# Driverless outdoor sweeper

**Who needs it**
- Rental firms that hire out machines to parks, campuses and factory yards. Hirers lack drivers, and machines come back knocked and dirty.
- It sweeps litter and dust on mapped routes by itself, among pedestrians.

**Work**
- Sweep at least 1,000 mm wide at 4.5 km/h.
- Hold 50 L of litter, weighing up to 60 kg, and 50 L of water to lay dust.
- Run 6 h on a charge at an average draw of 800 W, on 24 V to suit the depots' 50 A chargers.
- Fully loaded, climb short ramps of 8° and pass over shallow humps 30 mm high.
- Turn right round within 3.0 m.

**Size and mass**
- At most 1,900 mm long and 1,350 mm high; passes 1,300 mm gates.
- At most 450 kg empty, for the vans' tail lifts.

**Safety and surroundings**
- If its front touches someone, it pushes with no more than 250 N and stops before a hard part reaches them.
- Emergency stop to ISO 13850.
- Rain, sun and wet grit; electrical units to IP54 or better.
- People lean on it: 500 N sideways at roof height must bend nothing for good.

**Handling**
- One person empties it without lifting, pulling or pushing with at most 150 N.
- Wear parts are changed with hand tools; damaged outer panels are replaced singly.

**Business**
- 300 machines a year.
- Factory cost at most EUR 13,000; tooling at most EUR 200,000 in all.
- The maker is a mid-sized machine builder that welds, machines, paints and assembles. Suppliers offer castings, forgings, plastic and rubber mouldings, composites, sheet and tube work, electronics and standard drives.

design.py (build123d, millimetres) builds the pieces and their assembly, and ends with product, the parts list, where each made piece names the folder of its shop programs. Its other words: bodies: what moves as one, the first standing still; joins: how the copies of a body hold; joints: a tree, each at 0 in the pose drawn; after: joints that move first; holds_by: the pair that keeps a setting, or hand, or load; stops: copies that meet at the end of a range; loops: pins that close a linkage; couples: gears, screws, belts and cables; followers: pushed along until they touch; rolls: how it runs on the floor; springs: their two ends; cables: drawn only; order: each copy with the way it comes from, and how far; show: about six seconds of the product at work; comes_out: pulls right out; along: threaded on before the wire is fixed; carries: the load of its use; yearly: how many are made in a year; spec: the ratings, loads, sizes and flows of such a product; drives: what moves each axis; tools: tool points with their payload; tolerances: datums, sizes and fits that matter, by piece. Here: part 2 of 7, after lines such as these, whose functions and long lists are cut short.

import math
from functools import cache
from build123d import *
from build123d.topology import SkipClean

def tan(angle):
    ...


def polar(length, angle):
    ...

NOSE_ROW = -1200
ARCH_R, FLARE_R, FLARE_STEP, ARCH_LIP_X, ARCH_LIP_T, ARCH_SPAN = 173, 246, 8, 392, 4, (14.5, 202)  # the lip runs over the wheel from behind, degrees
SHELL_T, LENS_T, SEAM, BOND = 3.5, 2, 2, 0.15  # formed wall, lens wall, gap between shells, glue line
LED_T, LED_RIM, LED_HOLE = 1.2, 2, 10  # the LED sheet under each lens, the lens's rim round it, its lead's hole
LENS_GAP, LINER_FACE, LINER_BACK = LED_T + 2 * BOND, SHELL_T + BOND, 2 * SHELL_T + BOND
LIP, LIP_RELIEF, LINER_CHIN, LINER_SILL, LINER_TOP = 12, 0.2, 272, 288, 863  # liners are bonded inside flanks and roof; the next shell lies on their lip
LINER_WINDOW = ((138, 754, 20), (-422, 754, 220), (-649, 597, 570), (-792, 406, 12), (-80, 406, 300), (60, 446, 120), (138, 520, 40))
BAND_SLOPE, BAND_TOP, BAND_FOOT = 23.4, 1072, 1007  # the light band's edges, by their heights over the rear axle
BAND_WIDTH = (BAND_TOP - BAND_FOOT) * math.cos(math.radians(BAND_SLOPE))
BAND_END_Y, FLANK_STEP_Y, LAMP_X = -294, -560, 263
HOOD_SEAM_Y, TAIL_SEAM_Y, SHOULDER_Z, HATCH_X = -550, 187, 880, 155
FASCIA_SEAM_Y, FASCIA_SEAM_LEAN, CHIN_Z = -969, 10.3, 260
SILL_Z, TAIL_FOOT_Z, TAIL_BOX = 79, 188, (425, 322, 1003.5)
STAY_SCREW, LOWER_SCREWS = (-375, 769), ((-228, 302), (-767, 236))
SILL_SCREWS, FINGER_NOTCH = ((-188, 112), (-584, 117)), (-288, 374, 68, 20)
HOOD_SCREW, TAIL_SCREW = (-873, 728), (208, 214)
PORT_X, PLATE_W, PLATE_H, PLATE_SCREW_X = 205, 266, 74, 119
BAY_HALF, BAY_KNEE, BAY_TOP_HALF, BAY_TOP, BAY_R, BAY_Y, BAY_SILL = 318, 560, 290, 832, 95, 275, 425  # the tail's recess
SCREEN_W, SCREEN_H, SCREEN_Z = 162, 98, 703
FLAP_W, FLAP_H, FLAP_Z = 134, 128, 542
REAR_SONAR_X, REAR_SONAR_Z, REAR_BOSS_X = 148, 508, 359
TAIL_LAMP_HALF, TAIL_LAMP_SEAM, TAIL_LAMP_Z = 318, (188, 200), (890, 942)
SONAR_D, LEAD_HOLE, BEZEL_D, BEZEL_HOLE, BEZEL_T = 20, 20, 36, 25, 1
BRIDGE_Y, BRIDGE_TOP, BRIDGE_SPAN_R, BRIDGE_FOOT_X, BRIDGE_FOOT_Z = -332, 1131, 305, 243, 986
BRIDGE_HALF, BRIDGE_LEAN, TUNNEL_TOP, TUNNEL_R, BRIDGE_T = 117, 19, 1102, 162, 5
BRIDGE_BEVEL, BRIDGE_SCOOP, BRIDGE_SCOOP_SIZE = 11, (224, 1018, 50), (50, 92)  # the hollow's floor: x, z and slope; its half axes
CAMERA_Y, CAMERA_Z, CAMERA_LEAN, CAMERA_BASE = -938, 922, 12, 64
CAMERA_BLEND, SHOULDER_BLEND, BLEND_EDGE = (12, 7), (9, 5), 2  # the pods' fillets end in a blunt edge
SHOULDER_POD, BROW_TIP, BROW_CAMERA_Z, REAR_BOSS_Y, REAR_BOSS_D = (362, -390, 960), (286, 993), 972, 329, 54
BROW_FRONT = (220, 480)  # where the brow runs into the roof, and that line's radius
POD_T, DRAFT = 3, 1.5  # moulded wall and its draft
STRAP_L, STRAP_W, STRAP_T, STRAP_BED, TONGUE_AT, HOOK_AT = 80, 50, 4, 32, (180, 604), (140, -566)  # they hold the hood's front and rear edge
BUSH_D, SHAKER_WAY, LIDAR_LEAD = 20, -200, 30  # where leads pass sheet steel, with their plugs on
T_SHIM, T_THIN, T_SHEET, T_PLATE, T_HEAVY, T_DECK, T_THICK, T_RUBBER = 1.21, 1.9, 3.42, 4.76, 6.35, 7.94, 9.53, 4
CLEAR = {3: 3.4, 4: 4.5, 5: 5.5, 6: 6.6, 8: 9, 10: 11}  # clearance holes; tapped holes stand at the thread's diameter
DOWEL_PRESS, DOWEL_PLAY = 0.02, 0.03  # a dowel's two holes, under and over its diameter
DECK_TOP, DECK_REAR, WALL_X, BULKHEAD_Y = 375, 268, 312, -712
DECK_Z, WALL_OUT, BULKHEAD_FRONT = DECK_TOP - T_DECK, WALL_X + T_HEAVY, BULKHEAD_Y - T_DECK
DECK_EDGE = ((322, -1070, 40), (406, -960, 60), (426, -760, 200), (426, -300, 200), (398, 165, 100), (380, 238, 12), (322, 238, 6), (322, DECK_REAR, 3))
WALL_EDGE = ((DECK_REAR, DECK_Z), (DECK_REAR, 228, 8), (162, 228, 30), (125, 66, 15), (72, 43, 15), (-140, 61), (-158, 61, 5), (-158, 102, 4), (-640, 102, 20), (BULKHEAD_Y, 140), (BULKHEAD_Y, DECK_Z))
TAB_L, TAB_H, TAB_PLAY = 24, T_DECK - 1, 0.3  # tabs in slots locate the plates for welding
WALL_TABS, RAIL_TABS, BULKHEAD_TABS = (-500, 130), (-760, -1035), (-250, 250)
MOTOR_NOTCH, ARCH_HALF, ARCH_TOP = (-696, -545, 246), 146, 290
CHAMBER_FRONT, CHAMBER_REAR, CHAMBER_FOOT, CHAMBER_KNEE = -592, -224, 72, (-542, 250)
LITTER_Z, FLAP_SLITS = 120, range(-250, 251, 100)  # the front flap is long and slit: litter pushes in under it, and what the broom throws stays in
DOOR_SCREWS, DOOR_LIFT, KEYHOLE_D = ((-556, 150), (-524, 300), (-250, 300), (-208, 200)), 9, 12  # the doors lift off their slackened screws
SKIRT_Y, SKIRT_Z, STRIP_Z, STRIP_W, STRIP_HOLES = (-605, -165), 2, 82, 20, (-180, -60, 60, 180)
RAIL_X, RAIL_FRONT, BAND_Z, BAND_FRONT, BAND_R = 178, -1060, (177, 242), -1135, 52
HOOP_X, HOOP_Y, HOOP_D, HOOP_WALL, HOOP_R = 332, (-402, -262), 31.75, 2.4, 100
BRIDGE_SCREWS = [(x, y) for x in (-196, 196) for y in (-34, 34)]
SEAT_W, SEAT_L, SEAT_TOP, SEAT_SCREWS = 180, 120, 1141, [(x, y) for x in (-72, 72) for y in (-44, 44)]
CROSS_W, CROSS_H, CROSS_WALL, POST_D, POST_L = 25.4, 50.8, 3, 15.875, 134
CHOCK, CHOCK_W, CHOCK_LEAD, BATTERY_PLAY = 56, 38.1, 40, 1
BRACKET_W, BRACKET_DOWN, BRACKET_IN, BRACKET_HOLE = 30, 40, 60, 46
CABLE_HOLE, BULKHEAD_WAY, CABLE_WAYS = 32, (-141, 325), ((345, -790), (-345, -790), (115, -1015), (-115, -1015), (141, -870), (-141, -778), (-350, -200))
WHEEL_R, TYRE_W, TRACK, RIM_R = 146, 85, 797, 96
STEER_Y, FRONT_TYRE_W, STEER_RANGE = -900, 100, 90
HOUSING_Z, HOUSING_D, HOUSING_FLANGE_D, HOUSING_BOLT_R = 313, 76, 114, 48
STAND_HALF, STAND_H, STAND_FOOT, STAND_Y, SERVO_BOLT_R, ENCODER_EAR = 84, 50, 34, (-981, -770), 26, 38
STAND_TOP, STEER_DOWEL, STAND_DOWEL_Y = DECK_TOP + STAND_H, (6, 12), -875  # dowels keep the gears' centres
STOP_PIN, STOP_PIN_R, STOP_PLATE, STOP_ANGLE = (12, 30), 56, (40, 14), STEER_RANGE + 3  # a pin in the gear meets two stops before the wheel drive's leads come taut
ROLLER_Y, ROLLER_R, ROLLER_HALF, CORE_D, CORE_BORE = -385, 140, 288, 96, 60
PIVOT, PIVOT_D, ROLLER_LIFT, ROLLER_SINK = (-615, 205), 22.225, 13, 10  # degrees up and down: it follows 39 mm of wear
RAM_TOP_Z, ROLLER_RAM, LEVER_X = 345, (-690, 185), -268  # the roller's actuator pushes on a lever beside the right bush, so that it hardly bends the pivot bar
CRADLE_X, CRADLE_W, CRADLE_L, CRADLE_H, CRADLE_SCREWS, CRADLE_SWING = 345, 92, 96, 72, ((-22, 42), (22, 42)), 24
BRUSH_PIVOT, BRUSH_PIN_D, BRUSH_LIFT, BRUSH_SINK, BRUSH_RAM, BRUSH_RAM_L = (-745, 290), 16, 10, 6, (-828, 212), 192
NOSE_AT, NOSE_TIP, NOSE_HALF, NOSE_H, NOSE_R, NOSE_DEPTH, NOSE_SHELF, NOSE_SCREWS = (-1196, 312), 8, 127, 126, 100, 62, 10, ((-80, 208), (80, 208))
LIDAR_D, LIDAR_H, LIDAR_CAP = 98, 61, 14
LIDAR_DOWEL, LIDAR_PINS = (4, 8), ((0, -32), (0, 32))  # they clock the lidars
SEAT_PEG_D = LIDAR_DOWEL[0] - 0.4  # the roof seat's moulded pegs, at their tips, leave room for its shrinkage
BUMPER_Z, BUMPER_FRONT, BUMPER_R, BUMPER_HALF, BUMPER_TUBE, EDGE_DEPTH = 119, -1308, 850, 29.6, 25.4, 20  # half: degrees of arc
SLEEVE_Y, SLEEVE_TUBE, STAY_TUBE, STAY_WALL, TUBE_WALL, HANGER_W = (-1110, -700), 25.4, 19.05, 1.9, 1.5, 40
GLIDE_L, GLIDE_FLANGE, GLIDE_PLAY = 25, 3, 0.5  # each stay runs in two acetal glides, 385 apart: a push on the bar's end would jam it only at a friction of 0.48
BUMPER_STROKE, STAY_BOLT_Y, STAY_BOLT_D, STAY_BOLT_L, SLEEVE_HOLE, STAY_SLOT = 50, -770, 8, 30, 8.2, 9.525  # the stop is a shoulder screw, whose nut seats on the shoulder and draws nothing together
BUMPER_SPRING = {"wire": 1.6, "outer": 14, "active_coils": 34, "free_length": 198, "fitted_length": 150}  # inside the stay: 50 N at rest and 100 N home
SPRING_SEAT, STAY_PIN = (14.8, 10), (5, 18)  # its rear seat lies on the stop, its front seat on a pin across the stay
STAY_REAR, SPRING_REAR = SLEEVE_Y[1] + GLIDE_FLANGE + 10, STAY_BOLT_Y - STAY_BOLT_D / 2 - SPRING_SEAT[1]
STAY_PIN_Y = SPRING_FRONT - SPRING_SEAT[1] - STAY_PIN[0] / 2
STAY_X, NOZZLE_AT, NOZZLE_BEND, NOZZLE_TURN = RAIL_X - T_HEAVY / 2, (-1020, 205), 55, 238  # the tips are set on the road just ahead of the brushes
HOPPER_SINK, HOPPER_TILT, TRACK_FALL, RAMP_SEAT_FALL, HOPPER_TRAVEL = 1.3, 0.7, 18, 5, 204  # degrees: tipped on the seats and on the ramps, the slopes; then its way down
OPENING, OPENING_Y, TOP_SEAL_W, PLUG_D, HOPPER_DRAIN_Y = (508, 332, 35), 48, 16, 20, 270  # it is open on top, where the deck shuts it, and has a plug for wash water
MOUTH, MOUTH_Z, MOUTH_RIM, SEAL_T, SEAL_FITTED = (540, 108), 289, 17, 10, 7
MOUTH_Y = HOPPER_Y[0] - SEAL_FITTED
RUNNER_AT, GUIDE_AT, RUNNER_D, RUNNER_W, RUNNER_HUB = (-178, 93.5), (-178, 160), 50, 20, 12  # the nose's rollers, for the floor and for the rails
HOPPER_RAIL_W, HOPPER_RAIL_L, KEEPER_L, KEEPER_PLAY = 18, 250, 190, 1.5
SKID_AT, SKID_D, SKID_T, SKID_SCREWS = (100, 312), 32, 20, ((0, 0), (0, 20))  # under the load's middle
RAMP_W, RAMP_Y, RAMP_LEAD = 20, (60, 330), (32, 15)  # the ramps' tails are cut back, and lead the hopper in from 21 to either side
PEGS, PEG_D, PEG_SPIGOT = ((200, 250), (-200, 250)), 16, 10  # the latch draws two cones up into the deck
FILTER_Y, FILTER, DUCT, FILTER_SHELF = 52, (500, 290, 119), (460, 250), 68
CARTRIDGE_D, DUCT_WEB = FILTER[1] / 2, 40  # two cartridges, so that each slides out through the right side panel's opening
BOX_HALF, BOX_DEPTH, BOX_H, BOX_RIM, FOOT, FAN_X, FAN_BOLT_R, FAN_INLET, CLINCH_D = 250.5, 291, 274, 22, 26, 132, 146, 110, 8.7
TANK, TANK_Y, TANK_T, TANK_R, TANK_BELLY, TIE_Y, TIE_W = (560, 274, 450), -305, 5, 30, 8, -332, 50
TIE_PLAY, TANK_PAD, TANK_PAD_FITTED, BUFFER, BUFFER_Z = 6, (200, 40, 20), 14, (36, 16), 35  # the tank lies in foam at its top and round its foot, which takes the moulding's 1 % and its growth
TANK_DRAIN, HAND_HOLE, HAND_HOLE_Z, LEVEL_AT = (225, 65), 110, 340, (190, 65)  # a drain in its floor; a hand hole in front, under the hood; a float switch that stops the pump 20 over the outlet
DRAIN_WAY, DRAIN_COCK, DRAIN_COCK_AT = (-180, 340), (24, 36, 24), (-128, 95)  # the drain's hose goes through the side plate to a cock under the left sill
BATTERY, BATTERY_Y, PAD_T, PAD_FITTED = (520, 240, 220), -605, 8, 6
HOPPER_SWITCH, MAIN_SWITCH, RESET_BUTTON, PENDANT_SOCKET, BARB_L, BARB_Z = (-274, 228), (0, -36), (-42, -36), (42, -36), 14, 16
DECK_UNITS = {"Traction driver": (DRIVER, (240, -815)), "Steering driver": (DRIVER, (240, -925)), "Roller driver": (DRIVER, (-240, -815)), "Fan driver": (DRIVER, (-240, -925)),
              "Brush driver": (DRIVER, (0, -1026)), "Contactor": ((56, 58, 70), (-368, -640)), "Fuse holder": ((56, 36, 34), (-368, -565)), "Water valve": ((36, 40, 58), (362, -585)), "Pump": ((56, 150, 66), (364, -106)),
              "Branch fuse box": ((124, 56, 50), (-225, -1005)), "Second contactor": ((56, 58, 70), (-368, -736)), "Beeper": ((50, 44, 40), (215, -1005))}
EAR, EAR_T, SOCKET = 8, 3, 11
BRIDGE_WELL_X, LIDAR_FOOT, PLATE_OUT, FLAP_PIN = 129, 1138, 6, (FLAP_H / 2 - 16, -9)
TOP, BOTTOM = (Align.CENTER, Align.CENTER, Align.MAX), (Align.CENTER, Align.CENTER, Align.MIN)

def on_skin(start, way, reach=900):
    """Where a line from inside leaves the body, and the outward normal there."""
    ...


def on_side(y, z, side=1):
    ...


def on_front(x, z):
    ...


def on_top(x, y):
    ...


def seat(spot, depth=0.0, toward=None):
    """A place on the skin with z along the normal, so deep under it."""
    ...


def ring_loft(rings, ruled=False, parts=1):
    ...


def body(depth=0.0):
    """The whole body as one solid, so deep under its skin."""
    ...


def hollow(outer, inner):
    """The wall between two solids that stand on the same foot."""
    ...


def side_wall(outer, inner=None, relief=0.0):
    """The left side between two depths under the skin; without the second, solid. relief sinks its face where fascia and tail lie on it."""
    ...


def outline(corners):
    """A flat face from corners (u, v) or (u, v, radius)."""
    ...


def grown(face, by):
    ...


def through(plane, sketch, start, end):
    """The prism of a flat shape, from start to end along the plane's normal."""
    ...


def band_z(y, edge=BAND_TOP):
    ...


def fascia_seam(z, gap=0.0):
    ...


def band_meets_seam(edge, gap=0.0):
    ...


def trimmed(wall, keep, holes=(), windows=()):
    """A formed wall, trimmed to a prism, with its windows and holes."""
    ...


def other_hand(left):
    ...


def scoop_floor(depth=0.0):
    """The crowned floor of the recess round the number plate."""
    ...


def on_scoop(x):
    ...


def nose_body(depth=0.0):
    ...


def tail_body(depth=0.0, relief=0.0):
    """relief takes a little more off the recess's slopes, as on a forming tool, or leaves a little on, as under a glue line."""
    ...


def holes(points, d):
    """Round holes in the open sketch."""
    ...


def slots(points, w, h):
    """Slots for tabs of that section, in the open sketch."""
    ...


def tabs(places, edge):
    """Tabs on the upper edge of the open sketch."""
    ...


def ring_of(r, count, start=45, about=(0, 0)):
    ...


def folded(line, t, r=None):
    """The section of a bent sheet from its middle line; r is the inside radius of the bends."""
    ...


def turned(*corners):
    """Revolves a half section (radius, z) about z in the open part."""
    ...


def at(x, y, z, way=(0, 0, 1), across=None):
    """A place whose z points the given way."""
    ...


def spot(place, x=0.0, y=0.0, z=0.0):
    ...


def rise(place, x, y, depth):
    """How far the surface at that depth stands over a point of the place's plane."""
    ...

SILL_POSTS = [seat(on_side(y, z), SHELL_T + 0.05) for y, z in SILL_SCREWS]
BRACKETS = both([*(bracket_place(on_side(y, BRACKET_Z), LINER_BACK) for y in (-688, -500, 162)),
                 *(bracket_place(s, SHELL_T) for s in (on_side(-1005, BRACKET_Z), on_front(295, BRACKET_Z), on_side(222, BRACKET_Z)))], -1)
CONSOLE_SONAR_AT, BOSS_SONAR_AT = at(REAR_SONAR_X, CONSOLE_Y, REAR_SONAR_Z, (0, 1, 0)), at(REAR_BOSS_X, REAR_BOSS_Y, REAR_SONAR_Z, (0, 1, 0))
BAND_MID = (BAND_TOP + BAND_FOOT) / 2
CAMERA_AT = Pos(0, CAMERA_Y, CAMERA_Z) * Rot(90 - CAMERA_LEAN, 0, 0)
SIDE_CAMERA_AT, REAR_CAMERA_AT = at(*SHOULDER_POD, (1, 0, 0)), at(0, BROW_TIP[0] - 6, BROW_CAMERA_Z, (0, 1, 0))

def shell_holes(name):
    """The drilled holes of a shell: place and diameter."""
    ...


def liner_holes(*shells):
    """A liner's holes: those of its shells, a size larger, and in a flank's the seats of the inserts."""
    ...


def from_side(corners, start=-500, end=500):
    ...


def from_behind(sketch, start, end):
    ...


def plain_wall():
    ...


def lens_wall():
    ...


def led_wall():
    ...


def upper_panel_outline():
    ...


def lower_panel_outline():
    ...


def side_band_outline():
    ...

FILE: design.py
def liner_outline():
    """It frames the openings of both panels, and reaches on behind fascia, hood and tail."""
    rear, ear, (tail_y, tail_z), (low_y, low_z) = TAIL_SEAM_Y + LIP, HOOD_SCREW[1] + LIP + SEAM, TAIL_SCREW, LOWER_SCREWS[1]
    lip, under, step = BAND_TOP + LIP + SEAM, BAND_FOOT - 8, FLANK_STEP_Y - 20
    top = [(*fascia_seam(ear, -LIP), 12), ((ear - lip) / tan(BAND_SLOPE), ear, 40), (step, band_z(step, lip), 8), (step, band_z(step, under), 8), ((LINER_TOP - under) / tan(BAND_SLOPE), LINER_TOP, 40)]
    back = [(tail_y + 14, LINER_TOP), (tail_y + 14, 810, 10), (rear, 788, 10), (rear, 700, 10), (rear - 16, 680, 10), (rear - 16, 580, 10), (rear, 560, 10), (rear, tail_z + 36, 10), (tail_y + 14, tail_z + 14, 10), (tail_y + 14, tail_z - 16, 8)]
    foot = [(0, tail_z - 16), (0, LINER_SILL), (low_y + 15, LINER_SILL, 20), (low_y + 15, low_z - 16, 10), (low_y - 23, low_z - 16, 20), (low_y - 93, LINER_CHIN, 40), (*fascia_seam(LINER_CHIN, -LIP), 8)]
    with BuildSketch() as liner:
        add(outline(top + back + foot))
        add(outline(LINER_WINDOW), mode=Mode.SUBTRACT)
        holes([(0, WHEEL_R)], 2 * (ARCH_R + ARCH_LIP_T + BOND))
        with Locations(FINGER_NOTCH[:2]):
            SlotOverall(FINGER_NOTCH[2] + 2 * SEAM, FINGER_NOTCH[3] + 2 * SEAM, mode=Mode.SUBTRACT)
    return liner.sketch.face()


@cache
def make_flank_liner_left():
    return trimmed(side_wall(LINER_FACE, LINER_BACK, LIP_RELIEF), from_side(liner_outline(), 0), liner_holes("Flank"))


def make_flank_liner_right():
    return other_hand(make_flank_liner_left())


def arch_edge(angle):
    """How far out the arch's lip reaches, at that angle about the axle."""
    y, z = polar(ARCH_R + ARCH_LIP_T / 2, angle)
    point, normal = on_side(y, WHEEL_R + z)
    return point.X - (LINER_FACE + LIP_RELIEF) / normal.X


@cache
def make_arch_lip_left():
    """The wheel arch's return is a strip bonded into the liner, since a formed one would not draw."""
    first, last = ARCH_SPAN
    with BuildPart() as lip:
        with BuildSketch(Plane(Pos(0, 0, WHEEL_R) * Rot(first, 0, 0))):
            with Locations((ARCH_LIP_X, ARCH_R)):
                Rectangle(100, ARCH_LIP_T, align=Align.MIN)
        revolve(axis=Axis((0, 0, WHEEL_R), (1, 0, 0)), revolution_arc=last - first)
        add(side_wall(LINER_FACE + LIP_RELIEF), mode=Mode.INTERSECT)
    return lip.part


def make_arch_lip_right():
    return other_hand(make_arch_lip_left())


@cache
def make_upper_panel_left():
    return trimmed(side_wall(0, SHELL_T), from_side(upper_panel_outline(), 0), shell_holes("Upper panel"))


def make_upper_panel_right():
    return other_hand(make_upper_panel_left())


@cache
def make_lower_panel_left():
    return trimmed(side_wall(0, SHELL_T), from_side(lower_panel_outline(), 0), shell_holes("Lower panel"))


def make_lower_panel_right():
    return other_hand(make_lower_panel_left())


@cache
def make_side_band_left():
    return trimmed(side_wall(-LENS_GAP - LENS_T, -LENS_GAP), from_side(side_band_outline(), 0))


def make_side_band_right():
    return other_hand(make_side_band_left())


@cache
def make_side_lamp_left():
    return trimmed(side_wall(-BOND - LED_T, -BOND), from_side(grown(side_band_outline(), -LED_RIM), 0))


def make_side_lamp_right():
    return other_hand(make_side_lamp_left())


@cache
def make_shoulder_left():
    low, rear, edge = SHOULDER_Z + SEAM / 2, TAIL_SEAM_Y - SEAM / 2, BAND_FOOT - SEAM / 2
    keep = [((low - edge) / tan(BAND_SLOPE), low, 2), (rear, low), (rear, band_z(rear, edge))]
    return trimmed(plain_wall(), from_side(keep, HATCH_X + SEAM / 2))


def make_shoulder_right():
    return other_hand(make_shoulder_left())


def make_roof_hatch():
    rear, edge = TAIL_SEAM_Y - SEAM / 2, BAND_FOOT - SEAM / 2
    keep = [(-100, band_z(-100, edge)), (rear, band_z(-100, edge)), (rear, band_z(rear, edge))]
    return trimmed(plain_wall(), from_side(keep, SEAM / 2 - HATCH_X, HATCH_X - SEAM / 2), shell_holes("Roof hatch"))


BAND_PLAN = Plane(Rot(BAND_SLOPE, 0, 0))  # looking down square to the light band


def in_plan(point):
    return Vector(point.X, point.dot(BAND_PLAN.y_dir))


def top_outline(way):
    """All that lies ahead of (way -1) or behind (+1) the seam between hood and roof."""
    y = HOOD_SEAM_Y + way * SEAM / 2
    seam = [in_plan(on_skin((0, y, band_z(y, BAND_FOOT) - 40), (x, 0, z))[0]) for x, z in (polar(1, angle) for angle in range(0, 181, 6))]
    with BuildSketch() as top:
        with BuildLine():
            Spline(*seam)
            Polyline(seam[0], (500, seam[0].Y), (500, way * 1000), (-500, way * 1000), (-500, seam[-1].Y), seam[-1])
        make_face()
    return top.sketch.face()


def roof_wells():
    """Where the bridge's feet go through."""
    corners = [(x, BRIDGE_Y + side * (BRIDGE_HALF + 3.5)) for x, side in ((BRIDGE_WELL_X, -1), (BRIDGE_FOOT_X + 3.5, -1), (BRIDGE_FOOT_X + 3.5, 1), (BRIDGE_WELL_X, 1))]
    return [outline([(*tuple(in_plan(on_top(side * x, y)[0]))[:2], 6) for x, y in corners]) for side in (1, -1)]


def over_band(sketch, edge):
    foot = edge * math.cos(math.radians(BAND_SLOPE))
    return through(BAND_PLAN, sketch, foot, foot + 400)


def laid_level(shell):
    """Roof, hood and fascia are drawn with the light band level, as they are formed."""
    with BuildPart() as level:
        add(shell.solid().transform_shape(Matrix(BAND_PLAN.location.inverse().wrapped.Transformation())))
    return level.part


def make_roof():
    edge = BAND_FOOT + SEAM / 2
    return laid_level(trimmed(plain_wall(), over_band(top_outline(1), edge), shell_holes("Roof"), [over_band(well, edge) for well in roof_wells()]))


def liner_wells():
    inner, outer = BRIDGE_WELL_X - LIP, BRIDGE_FOOT_X + LIP
    return [Pos(side * (inner + outer) / 2, BRIDGE_Y) * RectangleRounded(outer - inner, 2 * (BRIDGE_HALF + LIP), LIP) for side in (1, -1)]


def make_roof_liner():
    """Roof, hatch and shoulders are bonded on it to one cover; hood, flanks and tail lie on its rim."""
    front, rear, low = HOOD_SEAM_Y - LIP - SEAM, TAIL_SEAM_Y + LIP + SEAM, LINER_TOP + SEAM
    wells = [through(Plane.XY, well, low, BRIDGE_TOP) for well in liner_wells()]
    return trimmed(hollow(body(LINER_FACE), body(LINER_BACK)), from_side([(front, low), (rear, low), (rear, BRIDGE_TOP), (front, BRIDGE_TOP)]), liner_holes("Roof", "Roof hatch"), wells)


def make_hood():
    return laid_level(trimmed(plain_wall(), over_band(top_outline(-1), BAND_TOP + SEAM), shell_holes("Hood")))


def make_fascia():
    keep = [fascia_seam(CHIN_Z, -SEAM / 2), band_meets_seam(BAND_TOP, -SEAM / 2), (NOSE_ROW, band_z(NOSE_ROW)), (NOSE_ROW, CHIN_Z)]
    return laid_level(trimmed(hollow(nose_body(), nose_body(SHELL_T)), from_side(keep), shell_holes("Fascia")))


def tail_windows():
    """Seen from behind: screen, charging hatch, the hopper's way and four sonars."""
    return [*(Pos(0, z) * RectangleRounded(w, h, r) for w, h, z, r in ((SCREEN_W, SCREEN_H, SCREEN_Z, 5), (FLAP_W, FLAP_H, FLAP_Z, 5), (2 * BAY_HALF - 8, BAY_SILL, BAY_SILL / 2, 8))),
            *(Pos(side * x, REAR_SONAR_Z) * Circle(r) for side in (1, -1) for x, r in ((REAR_SONAR_X, SONAR_D / 2), (REAR_BOSS_X, SONAR_D / 2 + 1)))]


def make_tail():
    front, (half, back, top) = TAIL_SEAM_Y + SEAM / 2, TAIL_BOX
    windows = [from_behind(window, BAY_Y - 20, REAR_BOSS_Y + 50) for window in tail_windows()]
    wall, seam = hollow(tail_body(), tail_body(SHELL_T)), [(front, z) for z in range(1000, TAIL_FOOT_Z, -50)]
    with SkipClean():  # the long seam stays in short lengths
        return trimmed(wall, from_side([(front, TAIL_FOOT_Z), (back, TAIL_FOOT_Z), (back, top), (front, top), *seam], -half, half), shell_holes("Tail"), windows)


BAND_AT = Pos(0, 0, BAND_MID) * Rot(90 + BAND_SLOPE, 0, 0)  # z runs ahead along the band


def front_band(wall, inset=0):
    return trimmed(wall, through(Plane(BAND_AT), Rectangle(2 * (LAMP_X - inset) - SEAM / 2, BAND_WIDTH - 2 * inset), 1000, 1400))


def make_front_band():
    return front_band(lens_wall())


def make_front_lamp():
    return front_band(led_wall(), LED_RIM)


def front_corner(wall, inset=0):
    keep = [*(band_meets_seam(edge, -SEAM / 2) for edge in (BAND_FOOT, BAND_TOP)), *((NOSE_ROW, band_z(NOSE_ROW, edge)) for edge in (BAND_TOP, BAND_FOOT))]
    return trimmed(wall, from_side(grown(outline(keep), -inset), LAMP_X + SEAM / 2 + inset))


@cache
def make_front_lens_left():
    return front_corner(lens_wall())


def make_front_lens_right():
    return other_hand(make_front_lens_left())


@cache
def make_front_indicator_left():
    return front_corner(led_wall(), LED_RIM)


def make_front_indicator_right():
    return other_hand(make_front_indicator_left())


def tail_lens_outline(end):
    """Seen from behind: the middle chamber, or that at the left end."""
    (low, high), (foot, head), gap = TAIL_LAMP_Z, TAIL_LAMP_SEAM, SEAM / 4
    if end:
        return outline([(TAIL_LAMP_HALF + 6, low, 8), (TAIL_LAMP_HALF - 8, high, 30), (head + gap, high), (foot + gap, low)])
    return outline([(foot - gap, low), (head - gap, high), (gap - head, high), (gap - foot, low)])


def tail_chamber(wall, end, inset=0):
    return trimmed(wall, from_behind(grown(tail_lens_outline(end), -inset), TAIL_SEAM_Y, 400))


def make_tail_lens():
    return tail_chamber(lens_wall(), False)


def make_tail_lamp():
    return tail_chamber(led_wall(), False, LED_RIM)


@cache
def make_tail_lens_left():
    return tail_chamber(lens_wall(), True)


def make_tail_lens_right():
    return other_hand(make_tail_lens_left())


@cache
def make_rear_indicator_left():
    return tail_chamber(led_wall(), True, LED_RIM)


def make_rear_indicator_right():
    return other_hand(make_rear_indicator_left())


# ================================================================ pods and fittings on the shells
def pod_on(skin, shape, holes):
    """A moulded cap: a shape shelled to its wall and cut to the skin that it is bonded to."""
    with BuildPart() as pod:
        add(shape(0))
        add([shape(POD_T), *(place * Solid.make_cylinder(d / 2, 16, Plane.XY.offset(-8)) for place, d in holes)], mode=Mode.SUBTRACT)
        add(skin, mode=Mode.SUBTRACT)
    return pod.part


def blended(pod, place, pull, reach, high, count=48):
    """A pod with the fillet in which it runs out on the skin: so far out from its foot, so high up its side; it stays behind the pod's face, which lies at pull."""
    local, back, columns = place.inverse() * pod, Plane(place).to_local_coords(place.position - Plane(pull).z_dir), []
    for k in range(count):
        way, up = Vector(polar(1, 360 * k / count)), Vector(0, 0, 1)
        over = lambda r, above: way * r + up * (rise(place, way.X * r, way.Y * r, 0) + above)
        side = lambda z: max(point.dot(way) for point, _ in local.find_intersection_points(Axis((0, 0, z), way)))
        foot = side(over(side(0), 0).Z)
        edge, corner = over(foot + reach, BLEND_EDGE), over(foot, BLEND_EDGE)
        top = way * (side(corner.Z + high) - 1) + up * (corner.Z + high - 0.5)
        curve = [edge * (1 - t) ** 2 + corner * 2 * t * (1 - t) + top * t * t for t in (0, 0.35, 0.7, 1)]
        columns.append([spot(place, *point) for point in (way * (foot + reach) - up * 45, edge + back * 5 + way * 0.25, *curve, way * 8 - up * 5)])
    return pod + ring_loft([list(ring) for ring in zip(*columns)], ruled=True, parts=4).split(Plane(pull), Keep.BOTTOM)


@cache
def camera_pod_body(wall=0):
    with BuildPart() as pod:
        for depth, low, high, foot, top, r in ((0, 72, 46, -32, 25, 9), (4, 79, 52, -37, 31, 12), (34, 92, 66, -44, 48, 18), (110, 118, 90, -48, 82, 26)):
            inset, sink = (0.8 * wall, 0.6 * wall) if depth == 4 else (wall, 0) if depth else (0.3 * wall, wall)
            with BuildSketch(Plane(CAMERA_AT).offset(-depth - sink)):
                add(grown(outline([(low, foot, r), (high, top, r), (-high, top, r), (-low, foot, r)]), -inset))
        loft(ruled=True)
    return pod.part if wall else blended(pod.part, seat(on_front(0, CAMERA_Z + 12)), CAMERA_AT, *CAMERA_BLEND)


def make_camera_pod():
    return pod_on(body(-BOND), camera_pod_body, [(CAMERA_AT * Pos(side * CAMERA_BASE / 2, 8), 13) for side in (1, -1)])


@cache
def shoulder_pod_body(wall=0):
    with BuildPart() as pod:
        with BuildSketch(Plane(SIDE_CAMERA_AT * Rot(0, 0, -90) * Rot(90, 0, 0))):
            add(outline([(0, -wall), (21 - 0.6 * wall, -wall, 0 if wall else 5), (66 - 1.14 * wall, -82), (0, -82)]))
        revolve(axis=Axis(SHOULDER_POD, (1, 0, 0)))
        top = Plane(Pos(*SHOULDER_POD) * Rot(0, 2 * DRAFT, 0) * Pos(0, 0, 25 - wall))
        split(bisect_by=top, keep=Keep.BOTTOM)
    return pod.part if wall else blended(pod.part, seat(on_side(SHOULDER_POD[1], SHOULDER_POD[2] + 8)), SIDE_CAMERA_AT, *SHOULDER_BLEND).split(top, Keep.BOTTOM)


@cache
def make_shoulder_pod_left():
    return pod_on(body(-BOND), shoulder_pod_body, [(SIDE_CAMERA_AT, 14)])


def make_shoulder_pod_right():
    return other_hand(make_shoulder_pod_left())


def rear_brow_body(wall=0):
    tip, top = BROW_TIP
    with BuildPart() as brow:
        for z, reach, half in ((top - 44 + wall / 2, 268, 24), (top - 22 + wall / 2, tip - 6, 44), (top + 3, tip + 1, 82 - wall)):
            with BuildSketch(Plane.XY.offset(z)):
                add(outline([(half + 30 - wall, TAIL_SEAM_Y + 8), (half - wall, reach - wall, 30 * half / 82), (wall - half, reach - wall, 30 * half / 82), (wall - half - 30, TAIL_SEAM_Y + 8)]))
        loft(ruled=True)
        with Locations(Pos(0, tip, top - wall) * Rot(-DRAFT, 0, 0)):
            Box(400, 400, 50, align=BOTTOM, mode=Mode.SUBTRACT)
        split(bisect_by=Plane.XZ.offset(1 - tip))
    return brow.part


def make_rear_brow():
    (front, r), pod = BROW_FRONT, pod_on(body(-BOND), rear_brow_body, [(REAR_CAMERA_AT, 14)])
    with BuildPart() as brow:
        add(pod)
        with Locations((0, front - r, BROW_TIP[1])):  # its top ends in a low step, since a feather edge would not fill
            Cylinder(r, 100, mode=Mode.SUBTRACT)
    return brow.part


def sonar_boss_body(wall=0):
    r = REAR_BOSS_D / 2 - wall
    with BuildPart() as boss:
        add(BOSS_SONAR_AT * Solid.revolve(Plane.XZ * outline([(0, -wall), (0, -70), (r - 1 + 70 * tan(DRAFT), -70), (r - 1, -wall, 4 - wall)]), 360, Axis.Z))
    return boss.part


@cache
def make_sonar_boss_left():
    return pod_on(tail_body(-BOND, -BOND), sonar_boss_body, [(BOSS_SONAR_AT, SONAR_D)])


def make_sonar_boss_right():
    return other_hand(make_sonar_boss_left())


def tapered(w, h, r, top, depth, way=1):
    """A rounded rectangle at z = top, carried down so that it widens (way 1) or narrows (-1) by the draft."""
    with BuildPart() as block:
        with BuildSketch(Plane.XY.offset(top if way < 0 else top - depth)):
            more = max(way, 0) * depth * tan(DRAFT)
            RectangleRounded(w + 2 * more, h + 2 * more, r + more)
        extrude(amount=way * depth, taper=DRAFT)
    return block.part


def post(x, y, top, d, depth, way=-1):
    return Pos(x, y, top - depth) * Solid.make_cone(d / 2 + way * depth * tan(DRAFT), d / 2, depth)


def plate_holder_body(wall=0):
    return tapered(PLATE_W + 4 - 2 * wall, PLATE_H + 4 - 2 * wall, 14 - wall, PLATE_OUT - wall, 16)


def plate_seat():
    return on_scoop(0).inverse() * scoop_floor(-BOND)


def make_plate_holder():
    with BuildPart() as holder:
        add(plate_holder_body())
        add(plate_holder_body(POD_T), mode=Mode.SUBTRACT)
        add([post(side * PLATE_SCREW_X, 0, PLATE_OUT - 1, 10, 5) for side in (1, -1)])
        add(plate_seat(), mode=Mode.SUBTRACT)
        with Locations((PLATE_SCREW_X, 0, PLATE_OUT), (-PLATE_SCREW_X, 0, PLATE_OUT)):
            Hole(2.5, 7)
    return holder.part


def make_number_plate():
    with BuildPart() as plate:
        with BuildSketch():
            RectangleRounded(PLATE_W, PLATE_H, 12)
            holes([(PLATE_SCREW_X, 0), (-PLATE_SCREW_X, 0)], CLEAR[4])
        extrude(amount=T_THIN)
    return plate.part


@cache
def make_seam_strap():
    with BuildPart() as piece:
        with BuildSketch(Plane.XY.offset(-STRAP_T)):
            RectangleRounded(STRAP_L, STRAP_W, 6)
        extrude(amount=STRAP_T)
    return piece.part


@cache
def make_body_bracket():
    with BuildPart() as bracket:
        with BuildSketch(Plane.YZ):
            add(folded([(T_SHEET / 2, -BRACKET_DOWN), (T_SHEET / 2, T_SHEET / 2), (BRACKET_IN, T_SHEET / 2)], T_SHEET))
        extrude(amount=BRACKET_W / 2, both=True)
        with Locations((0, BRACKET_HOLE, T_SHEET)):
            Hole(CLEAR[6] / 2, T_SHEET)
    return bracket.part


def bridge_body(depth=0.0, tunnel=True):
    """The bridge about the roof lidar's axis, so deep under its surface."""
    crown, foot, knee = BRIDGE_TOP - depth, BRIDGE_FOOT_Z + depth, BRIDGE_FOOT_Z + 36
    with BuildPart() as bridge:
        with BuildSketch(Plane.XZ):
            with Locations((0, BRIDGE_TOP - BRIDGE_SPAN_R)):
                Circle(BRIDGE_SPAN_R - depth)
            add(outline([(x * (BRIDGE_FOOT_X - depth) + x * lean, z) for x, lean, z in ((1, 0, foot), (1, -4, crown + 1), (-1, -4, crown + 1), (-1, 0, foot))]), mode=Mode.INTERSECT)
        extrude(amount=BRIDGE_HALF + 1, both=True)
        half = lambda z: BRIDGE_HALF - depth / math.cos(math.radians(BRIDGE_LEAN)) - (z - knee) * tan(BRIDGE_LEAN)
        side = [(BRIDGE_HALF - depth + 0.5, foot - 1), (BRIDGE_HALF - depth - 0.5, knee + 1), (half(crown + 2), crown + 2)]
        add(from_side(side + [(-y, z) for y, z in side[::-1]]), mode=Mode.INTERSECT)
        rims = [e for e in bridge.edges() if e.center().Z > knee + 5 and abs(e.center().Y) > 40]
        chamfer(rims, BRIDGE_BEVEL - 0.4 * depth)
        (x, z, slope), (across, along) = BRIDGE_SCOOP, BRIDGE_SCOOP_SIZE
        for side in (1, -1):  # an arched hollow in each leg
            floor = Plane((side * x, 0, z), x_dir=(0, 1, 0), z_dir=(side * polar(1, slope)[0], 0, polar(1, slope)[1])).offset(-depth)
            for high in (0, 40):
                with BuildSketch(floor.offset(high)):
                    Ellipse(across + 0.5 * depth + high * tan(35), along + 0.4 * depth + high * tan(48))
            loft(mode=Mode.SUBTRACT)
        if tunnel:
            with Locations(at(0, 0, TUNNEL_TOP - TUNNEL_R, (0, 1, 0))):
                Cylinder(TUNNEL_R + depth, 400, mode=Mode.SUBTRACT)
        if depth:  # the melt rounds the inside of the tunnel's mouths
            arch = [e for e in bridge.edges() if abs(math.hypot((e @ 0.5).X, (e @ 0.5).Z - TUNNEL_TOP + TUNNEL_R) - TUNNEL_R - depth) < 0.01 and abs((e @ 0.5).Y) > 40]
            fillet(arch, 1.3)
    return bridge.part


def bridge_crown(x):
    return BRIDGE_TOP - BRIDGE_SPAN_R + math.sqrt(BRIDGE_SPAN_R ** 2 - x * x)


def bridge_holes():
    """Place and diameter: seats for the inserts, room for the lidar's screw, and the way of its lead."""
    return ([(at(x, y, BRIDGE_FOOT_Z, (0, 0, -1)), 7) for x, y in BRIDGE_SCREWS] + [(at(x, y, bridge_crown(x) + 1), 5) for x, y in SEAT_SCREWS]
            + [(at(0, 0, BRIDGE_TOP + 1), 14), (at(LIDAR_LEAD, 0, bridge_crown(LIDAR_LEAD) + 1), BUSH_D), (at(BRIDGE_SCREWS[-1][0], 0, BRIDGE_FOOT_Z, (0, 0, -1)), BUSH_D)])


def make_bridge():
    with BuildPart() as bridge:
        add(bridge_body())
        add(bridge_body(BRIDGE_T), mode=Mode.SUBTRACT)
        for place, d in bridge_holes():
            with Locations(place):
                Cylinder(d / 2, 20, mode=Mode.SUBTRACT)
    return bridge.part


@cache
def make_bridge_seal_left():
    """Fills the roof's well round the bridge's foot, which is flamed and primed for it; flush, so that rain runs off."""
    return trimmed(plain_wall(), over_band(roof_wells()[0], BAND_FOOT), windows=[Pos(0, BRIDGE_Y) * bridge_body()])


def make_bridge_seal_right():
    return other_hand(make_bridge_seal_left())


def bridge_back():
    """The cylinder that the bridge's crown lies on."""
    return at(0, -SEAT_L, BRIDGE_TOP - BRIDGE_SPAN_R, (0, 1, 0)) * Solid.make_cylinder(BRIDGE_SPAN_R, 2 * SEAT_L)

def lidar_seat_body(wall=0):
    with BuildPart() as block:
        add(tapered(SEAT_W - 2 * wall, SEAT_L - 2 * wall, 10 - wall, SEAT_TOP + 2, 32))
        with Locations(at(0, 0, SEAT_TOP + 1 - 700, (0, 1, 0))):
            Cylinder(700 - wall, 2 * SEAT_L, mode=Mode.INTERSECT)
        add(post(0, 0, SEAT_TOP + 2, LIDAR_D + 1.2 + 2 * wall, SEAT_TOP + 2 - LIDAR_FOOT + wall), mode=Mode.SUBTRACT)
        add([post(x, y, SEAT_TOP, 9.2 + 1.4 * wall, 7 + wall) for x, y in SEAT_SCREWS], mode=Mode.SUBTRACT)
        if not wall:
            add([post(x, y, LIDAR_FOOT + 3, SEAT_PEG_D, 4, 1) for x, y in LIDAR_PINS])
    return block.part


def make_lidar_seat():
    with BuildPart() as block:
        add(lidar_seat_body())
        add(lidar_seat_body(POD_T), mode=Mode.SUBTRACT)
        add([post(x, y, SEAT_TOP - 8, 10, 16) for x, y in SEAT_SCREWS])
        add([post(x, y, SEAT_TOP - 6, CLEAR[4], 18, 1) for x, y in SEAT_SCREWS], mode=Mode.SUBTRACT)
        add(bridge_back(), mode=Mode.SUBTRACT)
        for x, d in ((0, CLEAR[6]), (LIDAR_LEAD, BUSH_D)):
            with Locations((x, 0, LIDAR_FOOT)):
                Hole(d / 2, POD_T)
    return block.part


BOX_FACE, BOX_DEEP = -SHELL_T - 0.05, 42


def charge_box_body():
    with BuildPart() as box:
        add(tapered(FLAP_W + 24, FLAP_H + 24, 8, BOX_FACE, POD_T, -1))
        add(tapered(FLAP_W + 2 * POD_T, FLAP_H + 2 * POD_T, 3 + POD_T, BOX_FACE, BOX_DEEP, -1))
    return box.part


def charge_box_blank():
    """Behind the console; z points out of it."""
    with BuildPart() as box:
        add(charge_box_body())
        add(tapered(FLAP_W, FLAP_H, 3, BOX_FACE, BOX_DEEP - POD_T, -1), mode=Mode.SUBTRACT)
        add([Pos(x, 3 - FLAP_H / 2) * tapered(1.4, 8, 0.6, BOX_FACE, BOX_DEEP - 2) for x in (20, -20)])  # the flap rests on two ribs
        with Locations((0, 0, -30)):
            Box(48.2, 22.2, 40, mode=Mode.SUBTRACT)
            with Locations(MAIN_SWITCH, RESET_BUTTON, PENDANT_SOCKET):
                Cylinder(11.25, 40, mode=Mode.SUBTRACT)
    return box.part


def make_charge_box():
    with BuildPart() as box:
        add(charge_box_blank())
        with Locations(at(0, *FLAP_PIN, (1, 0, 0), (0, 0, 1))):
            Cylinder(1.5, FLAP_W + 30, mode=Mode.SUBTRACT)
    return box.part


FLAP_EAR_X, FLAP_HOLE = FLAP_W / 2 - 2.2, 3.4


def flap_blank():
    with BuildPart() as flap:
        add(Pos(0, -1.5) * tapered(FLAP_W - 1.2, FLAP_H - 6, 5, POD_T - SHELL_T, POD_T))
        add([Pos(side * FLAP_EAR_X, FLAP_PIN[0] + 1) * tapered(2.8, 12, 1, 1 - SHELL_T, 11, -1) for side in (1, -1)])
        with BuildSketch(Plane.XY.offset(POD_T - SHELL_T)):  # the finger's notch
            with Locations((0, 26 - FLAP_H / 2)):
                RectangleRounded(11, 26, 3)
        extrude(amount=-1.2, mode=Mode.SUBTRACT)
    return flap.part


def make_charge_flap():
    with BuildPart() as flap:
        add(flap_blank())
        with Locations(at(0, *FLAP_PIN, (1, 0, 0))):
            Cylinder(FLAP_HOLE / 2, FLAP_W, mode=Mode.SUBTRACT)
    return flap.part


# ================================================================ frame (plates are drawn where they stand, from their first face)
def mirrored(half):
    """An outline from its half on the +x side."""
    return outline([*half, *((-c[0], *c[1:]) for c in half[::-1])])


def post_foot(place):
    """Where a sill post meets the side plate."""
    way = Plane(place).z_dir
    point = place.position - way * (place.position.X - WALL_X - T_HEAVY / 2) / way.X
    return point.Y, point.Z


def ears(size, centre=(0, 0)):
    return [(centre[0] + side * (size[0] / 2 + EAR), centre[1]) for side in (1, -1)]


STAND_SCREWS = [(side * (STAND_HALF + 24), y) for side in (1, -1) for y in (STAND_Y[0] + 25, STAND_Y[1] - 25)]
BOX_SCREWS = [(x, FILTER_Y + side * (BOX_DEPTH / 2 + 19)) for side in (1, -1) for x in (-230, 0, 230)]
SHELF_SCREWS = [(x, BATTERY_Y + side * (BATTERY[1] / 2 + 20)) for side in (1, -1) for x in (-225, 225)]
TIE_SCREWS = [(side * (TANK[0] / 2 + TIE_PLAY + 19), TIE_Y) for side in (1, -1)]
BRACKET_SCREWS = [tuple(spot(place, 0, BRACKET_HOLE))[:2] for place in BRACKETS]
FAN_SCREWS = [polar(FAN_BOLT_R, angle) for angle in (-45, 45, 135)]
HOUSING_SCREWS = ring_of(HOUSING_BOLT_R, 4, about=(0, STEER_Y))
HOUSING_DOWELS, STAND_DOWELS = ring_of(HOUSING_BOLT_R, 2, 90, (0, STEER_Y)), [(x, STAND_DOWEL_Y) for x, y in STAND_SCREWS[::2]]
STEER_STOPS = [(side * STOP_PIN_R, STEER_Y + polar(STOP_PIN_R, STOP_ANGLE - 90)[1] + (STOP_PIN[0] + STOP_PLATE[0]) / 2) for side in (1, -1)]


def duct_windows(centre, more=0.0):
    """Cuts one window under each filter cartridge in the open sketch."""
    add([Pos(0, centre + side * CARTRIDGE_D / 2) * RectangleRounded(DUCT[0] + more, (DUCT[1] - DUCT_WEB) / 2 + more, 20, mode=Mode.PRIVATE) for side in (1, -1)], mode=Mode.SUBTRACT)


def make_deck():
    with BuildPart() as deck:
        with BuildSketch():
            add(mirrored(DECK_EDGE))
            duct_windows(FILTER_Y)
            slots([(side * (x - T_HEAVY / 2), y) for x, places in ((WALL_OUT, WALL_TABS), (RAIL_X, RAIL_TABS)) for y in places for side in (1, -1)], T_HEAVY, TAB_L)
            slots([tuple(spot(ram["lug"], z=T_HEAVY / 2))[:2] for ram in RAMS], T_HEAVY, TAB_L)
            slots([(x, BULKHEAD_Y - T_DECK / 2) for x in BULKHEAD_TABS], TAB_L, T_DECK)
            add([Pos(0, 0, -DECK_Z) * place * Face(Wire.make_rect(T_THICK + TAB_PLAY, CHOCK_W + TAB_PLAY)) for place in CHOCK_AT], mode=Mode.SUBTRACT)
            holes([(side * HOOP_X, y) for y in HOOP_Y for side in (1, -1)], HOOP_D + TAB_PLAY)
            holes(PEGS, PEG_D + 0.5)
            holes([HOPPER_SWITCH], 12.5)
            holes([(0, STEER_Y)], HOUSING_D + 0.5)
            holes(HOUSING_SCREWS, CLEAR[8])
            holes([*HOUSING_DOWELS, *STAND_DOWELS], STEER_DOWEL[0] + DOWEL_PLAY)
            holes([*CABLE_WAYS, (TANK_DRAIN[0], TANK_Y + TANK_DRAIN[1])], CABLE_HOLE)
            holes([*STAND_SCREWS, *BOX_SCREWS, *SHELF_SCREWS, *TIE_SCREWS, *BRACKET_SCREWS], 6)
            holes([p for size, centre in DECK_UNITS.values() for p in ears(size, centre)], 4)
        extrude(amount=T_DECK)
    return deck.part


@cache
def make_side_plate():
    with BuildPart() as plate:
        with BuildSketch(Plane.YZ):
            add(outline(WALL_EDGE))
            front, rear, low = MOTOR_NOTCH
            add(outline([(front, low, 45), (rear, low, 45), (rear, DECK_TOP), (front, DECK_TOP)]), mode=Mode.SUBTRACT)
            add(outline([(ROLLER_Y + side * ARCH_HALF, z, r) for side, z, r in ((-1, 0, 0), (1, 0, 0), (1, ARCH_TOP, 130), (-1, ARCH_TOP, 130))]), mode=Mode.SUBTRACT)
            tabs(WALL_TABS, DECK_Z)
            holes([(0, WHEEL_R)], 30.3)
            holes([PIVOT], 25)
            holes([ROLLER_RAM], 14)  # a driver's way to the actuator's lower pin; the upper one is reached through the motor's notch
            holes([post_foot(place) for place in SILL_POSTS], POST_D + 0.6)
            holes(DOOR_SCREWS, 6)
            holes([DRAIN_WAY], PLUG_D)
            holes(ears(DRAIN_COCK, DRAIN_COCK_AT), 4)
        extrude(amount=T_HEAVY)
    return plate.part


def make_bulkhead():
    """Two notches take the bumper's sleeves."""
    low, top, half = 125, BUMPER_Z + SLEEVE_TUBE / 2, (SLEEVE_TUBE + TAB_PLAY) / 2
    with BuildPart() as plate:
        with BuildSketch(Plane.XZ):
            add(mirrored([(STAY_X - half, low), (STAY_X - half, top), (STAY_X + half, top), (STAY_X + half, low), (WALL_OUT + 8, low, 8), (WALL_OUT + 8, 215, 20), (412, 255, 12), (412, DECK_Z)]))
            tabs(BULKHEAD_TABS, DECK_Z)
            for out, t in ((LUG_HALF + T_HEAVY / 2, T_HEAVY), (-LUG_HALF - T_THICK / 2, T_THICK)):
                slots([(side * (CRADLE_X + out), BRUSH_PIVOT[1]) for side in (1, -1)], t, TAB_L)
            holes([BULKHEAD_WAY], CABLE_HOLE)
        extrude(amount=T_DECK)
    return plate.part


def tube_length(w, h, wall, length):
    """Rectangular tube along z."""
    with BuildPart() as tube:
        with BuildSketch():
            RectangleRounded(w, h, 2 * wall)
            RectangleRounded(w - 2 * wall, h - 2 * wall, wall, mode=Mode.SUBTRACT)
        extrude(amount=length)
    return tube.part


def make_cross_member():
    return tube_length(CROSS_W, CROSS_H, CROSS_WALL, 2 * WALL_X)


def chamber_wall(line, screw_z):
    with BuildPart() as wall:
        with BuildSketch(Plane.YZ):
            add(folded(line, T_SHEET))
        extrude(amount=WALL_X - 0.1, both=True)
        with Locations(*(at(x, line[0][0], screw_z, (0, 1, 0)) for x in STRIP_HOLES)):
            Cylinder(CLEAR[6] / 2, 2 * T_SHEET, mode=Mode.SUBTRACT)
    return wall.part


def make_chamber_front():
    (y, z), top = CHAMBER_KNEE, DECK_Z - 1.3
    return chamber_wall([(CHAMBER_FRONT, LITTER_Z - 12), (CHAMBER_FRONT, LITTER_Z + 28), (y, z), (y + top - z, top)], LITTER_Z)


def make_chamber_rear():
    knee, run = 195, MOUTH_Y - T_SHEET - 1.1 - CHAMBER_REAR
    return chamber_wall([(CHAMBER_REAR, CHAMBER_FOOT), (CHAMBER_REAR, knee), (CHAMBER_REAR + run, knee + run * tan(35))], STRIP_Z)


def make_mouth_frame():
    """Ends the ramp, and carries the seal that the hopper's front closes on."""
    with BuildPart() as frame:
        with BuildSketch(Plane.XZ):
            add(mirrored([(WALL_X - 0.1, MOUTH_Z - MOUTH[1] / 2 - MOUTH_RIM - 4), (WALL_X - 0.1, DECK_Z)]))
            with Locations((0, MOUTH_Z + 1)):
                RectangleRounded(MOUTH[0], MOUTH[1] - 4, 10, mode=Mode.SUBTRACT)
        extrude(amount=T_SHEET)
    return frame.part


@cache
def make_nose_rail():
    low = BUMPER_Z + SLEEVE_TUBE / 2
    with BuildPart() as rail:
        with BuildSketch(Plane.YZ):
            add(outline([(BULKHEAD_FRONT, DECK_Z), (RAIL_FRONT, DECK_Z), (RAIL_FRONT, low), (RAIL_FRONT + HANGER_W, low), (RAIL_FRONT + HANGER_W + 20, BAND_Z[0], 20),
                         (-850, BAND_Z[0], 20), (-830, low), (BULKHEAD_FRONT, low)]))
            tabs(RAIL_TABS, DECK_Z)
            with Locations((-900, 295)):
                RectangleRounded(210, 70, 25, mode=Mode.SUBTRACT)
            holes([NOZZLE_AT], 8)
            holes([(RAMS[0]["lug"].position.Y, RAM_TOP_Z)], 14)  # a driver's way to the actuator's pin
        extrude(amount=T_HEAVY)
    return rail.part


def make_nose_band():
    x, y = RAIL_X - T_HEAVY / 2, BAND_FRONT + T_HEAVY / 2
    with BuildPart() as band:
        with BuildSketch(Plane.XY.offset(BAND_Z[0])):
            add(folded([(x, RAIL_FRONT), (x, y), (-x, y), (-x, RAIL_FRONT)], T_HEAVY, BAND_R))
        extrude(amount=BAND_Z[1] - BAND_Z[0])
        with Locations(*(at(x, y, z, (0, 1, 0)) for x, z in NOSE_SCREWS)):
            Cylinder(CLEAR[8] / 2, 2 * T_HEAVY, mode=Mode.SUBTRACT)
    return band.part


@cache
def make_bumper_sleeve():
    with BuildPart() as tube:
        add(tube_length(SLEEVE_TUBE, SLEEVE_TUBE, TUBE_WALL, SLEEVE_Y[1] - SLEEVE_Y[0]))
        with Locations(at(0, 0, STAY_BOLT_Y - SLEEVE_Y[0], (1, 0, 0))):
            Cylinder(SLEEVE_HOLE / 2, 2 * SLEEVE_TUBE, mode=Mode.SUBTRACT)
    return tube.part


BUMPER_CENTRE, BAR_R = BUMPER_FRONT + BUMPER_R, BUMPER_R - EDGE_DEPTH - BUMPER_TUBE / 2
STAY_FRONT = BUMPER_CENTRE - math.sqrt((BAR_R - BUMPER_TUBE / 2) ** 2 - STAY_X ** 2) + 0.1
STAY_MITRE = round(math.degrees(math.asin(STAY_X / (BAR_R - BUMPER_TUBE / 2))), 1)
STAY_SLOT_AT, STAY_SLOT_L = STAY_BOLT_Y - BUMPER_STROKE / 2 - STAY_FRONT, BUMPER_STROKE + STAY_BOLT_D


@cache
def make_bumper_stay():
    """Mitred to the bar at z = 0; the ends of its slot stop it on the sleeve's bolt."""
    with BuildPart() as stay:
        add(Pos(0, 0, -10) * tube_length(STAY_TUBE, STAY_TUBE, STAY_WALL, STAY_REAR - STAY_FRONT + 10))
        with Locations(Rot(0, -STAY_MITRE, 0)):
            Box(60, 60, 30, align=TOP, mode=Mode.SUBTRACT)
        with BuildSketch(Plane.YZ):
            with Locations((0, STAY_SLOT_AT)):
                SlotOverall(STAY_SLOT_L, STAY_SLOT, rotation=90)
        extrude(amount=STAY_TUBE, both=True, mode=Mode.SUBTRACT)
        with Locations(at(0, 0, STAY_PIN_Y - STAY_FRONT, (1, 0, 0))):
            Cylinder(STAY_PIN[0] / 2, 2 * STAY_TUBE, mode=Mode.SUBTRACT)
    return stay.part


@cache
def make_spring_seat():
    """It slides in the stay's bore."""
    with BuildPart() as seat_block:
        with BuildSketch():
            RectangleRounded(SPRING_SEAT[0], SPRING_SEAT[0], 2.5)
        extrude(amount=SPRING_SEAT[1])
    return seat_block.part


@cache
def make_stay_glide():
    """z = 0 lies on the sleeve's end; its flange wipes the stay."""
    bore = SLEEVE_TUBE - 2 * TUBE_WALL
    with BuildPart() as glide:
        for size, r, length in ((SLEEVE_TUBE, 2 * TUBE_WALL, GLIDE_FLANGE), (bore, TUBE_WALL, -GLIDE_L)):
            with BuildSketch():
                RectangleRounded(size, size, r)
                RectangleRounded(STAY_TUBE + GLIDE_PLAY, STAY_TUBE + GLIDE_PLAY, 2 * STAY_WALL, mode=Mode.SUBTRACT)
            extrude(amount=length)
    return glide.part


def coil(wire, outer, fitted_length, **more):
    with BuildPart() as spring:
        turned((outer / 2 - wire, 0), (outer / 2, 0), (outer / 2, fitted_length), (outer / 2 - wire, fitted_length))
    return spring.part


@cache
def make_bumper_spring():
    return coil(**BUMPER_SPRING)


def bumper_arc(section):
    """Swept about the bumper's centre, the middle of the arc toward -y."""
    with BuildPart() as bar:
        add(Solid.revolve(Rot(0, 0, -90 - BUMPER_HALF) * (Plane.XZ * section.face()), 2 * BUMPER_HALF, Axis.Z))
    return bar.part


def make_bumper_bar():
    return bumper_arc(Pos(BAR_R, 0) * (RectangleRounded(BUMPER_TUBE, BUMPER_TUBE, 2 * TUBE_WALL) - RectangleRounded(BUMPER_TUBE - 2 * TUBE_WALL, BUMPER_TUBE - 2 * TUBE_WALL, TUBE_WALL)))


def make_safety_edge():
    back, half = BUMPER_R - EDGE_DEPTH + 0.05, BUMPER_TUBE / 2
    return bumper_arc(outline([(back, -half), (BUMPER_R, -half, 7), (BUMPER_R, half, 7), (back, half)]))


@cache
def make_tube_plug():
    with BuildPart() as plug:
        with BuildSketch():
            RectangleRounded(BUMPER_TUBE, BUMPER_TUBE, 3)
        extrude(amount=3)
        with BuildSketch():
            RectangleRounded(BUMPER_TUBE - 2 * TUBE_WALL - 0.1, BUMPER_TUBE - 2 * TUBE_WALL - 0.1, 2)
        extrude(amount=-8)
    return plug.part


@cache
def make_hopper_rail():
    """A track for the hopper's guide roller, about that roller's home; y runs down the slope. Its front end is turned up as the stop."""
    r = (RUNNER_D + T_PLATE) / 2 + 0.03
    with BuildPart() as rail:
        with BuildSketch(Plane.YZ):
            add(folded([(-r, RUNNER_D / 3), (-r, -r), (HOPPER_RAIL_L, -r)], T_PLATE))
        extrude(amount=HOPPER_RAIL_W)
    return rail.part


@cache
def make_hopper_keeper():
    """Lies over the rail, so that the nose cannot rise when the load lies far back."""
    with BuildPart() as keeper:
        with BuildSketch():
            Rectangle(HOPPER_RAIL_W, KEEPER_L, align=Align.MIN)
        extrude(amount=T_PLATE)
    return keeper.part


def under_skid(tilt, fall):
    """The middle line of a ramp of that fall which the skid touches when the hopper is tipped so far."""
    centre = Vector(GUIDE_AT) + (Vector(SKID_AT) - Vector(GUIDE_AT)).rotate(Axis.Z, -tilt)
    return Axis(centre - Vector(polar((SKID_D + T_HEAVY) / 2 + 0.02, 90 - fall)), polar(1, -fall))


@cache
def make_hopper_ramp_left():
    """A seat on which the unlatched hopper rests, then the slope that sets it down."""
    (first, last), (lead, cut), inner = RAMP_Y, RAMP_LEAD, WALL_X - 0.1 - RAMP_W
    top, slope = under_skid(HOPPER_SINK, RAMP_SEAT_FALL), under_skid(HOPPER_TILT, TRACK_FALL)
    on = lambda line, y: line.position + line.direction * (y - line.position.X) / line.direction.X
    knee, end = top.intersect(slope), on(slope, last)
    with BuildPart() as ramp:
        with BuildSketch(Plane.YZ.offset(inner)):
            add(folded([(point.X, point.Y) for point in (on(top, first), knee, end)], T_HEAVY))
        extrude(amount=RAMP_W)
        with BuildSketch(Plane(Pos(inner, end.X, end.Y) * Rot(-TRACK_FALL, 0, 0))):
            add(outline([(-cut, -2 * lead), (cut, 0), (cut, 1), (-cut, 1)]))
        extrude(amount=T_HEAVY, both=True, mode=Mode.SUBTRACT)
    return ramp.part


def make_hopper_ramp_right():
    return other_hand(make_hopper_ramp_left())


@cache
def make_chock():
    """Stands in a slot of the deck and locates tank or battery; the leaning edge leads them in."""
    with BuildPart() as chock:
        with BuildSketch(Plane.XZ):
            x, rise = T_THICK / 2, T_THICK / 2 * tan(CHOCK_LEAD)
            add(outline([(-x, 0), (x, 0), (x, CHOCK + rise), (-x, CHOCK - rise)]))
        extrude(amount=CHOCK_W / 2, both=True)
    return chock.part


@cache
def make_tapped_post():
    with BuildPart() as post:
        turned((0, -POST_L), (POST_D / 2 - 0.5, -POST_L), (POST_D / 2, 0.5 - POST_L), (POST_D / 2, -0.5), (POST_D / 2 - 0.5, 0), (3, 0), (3, -14), (2.5, -14), (2.5, -18), (0, -19.5))
    return post.part
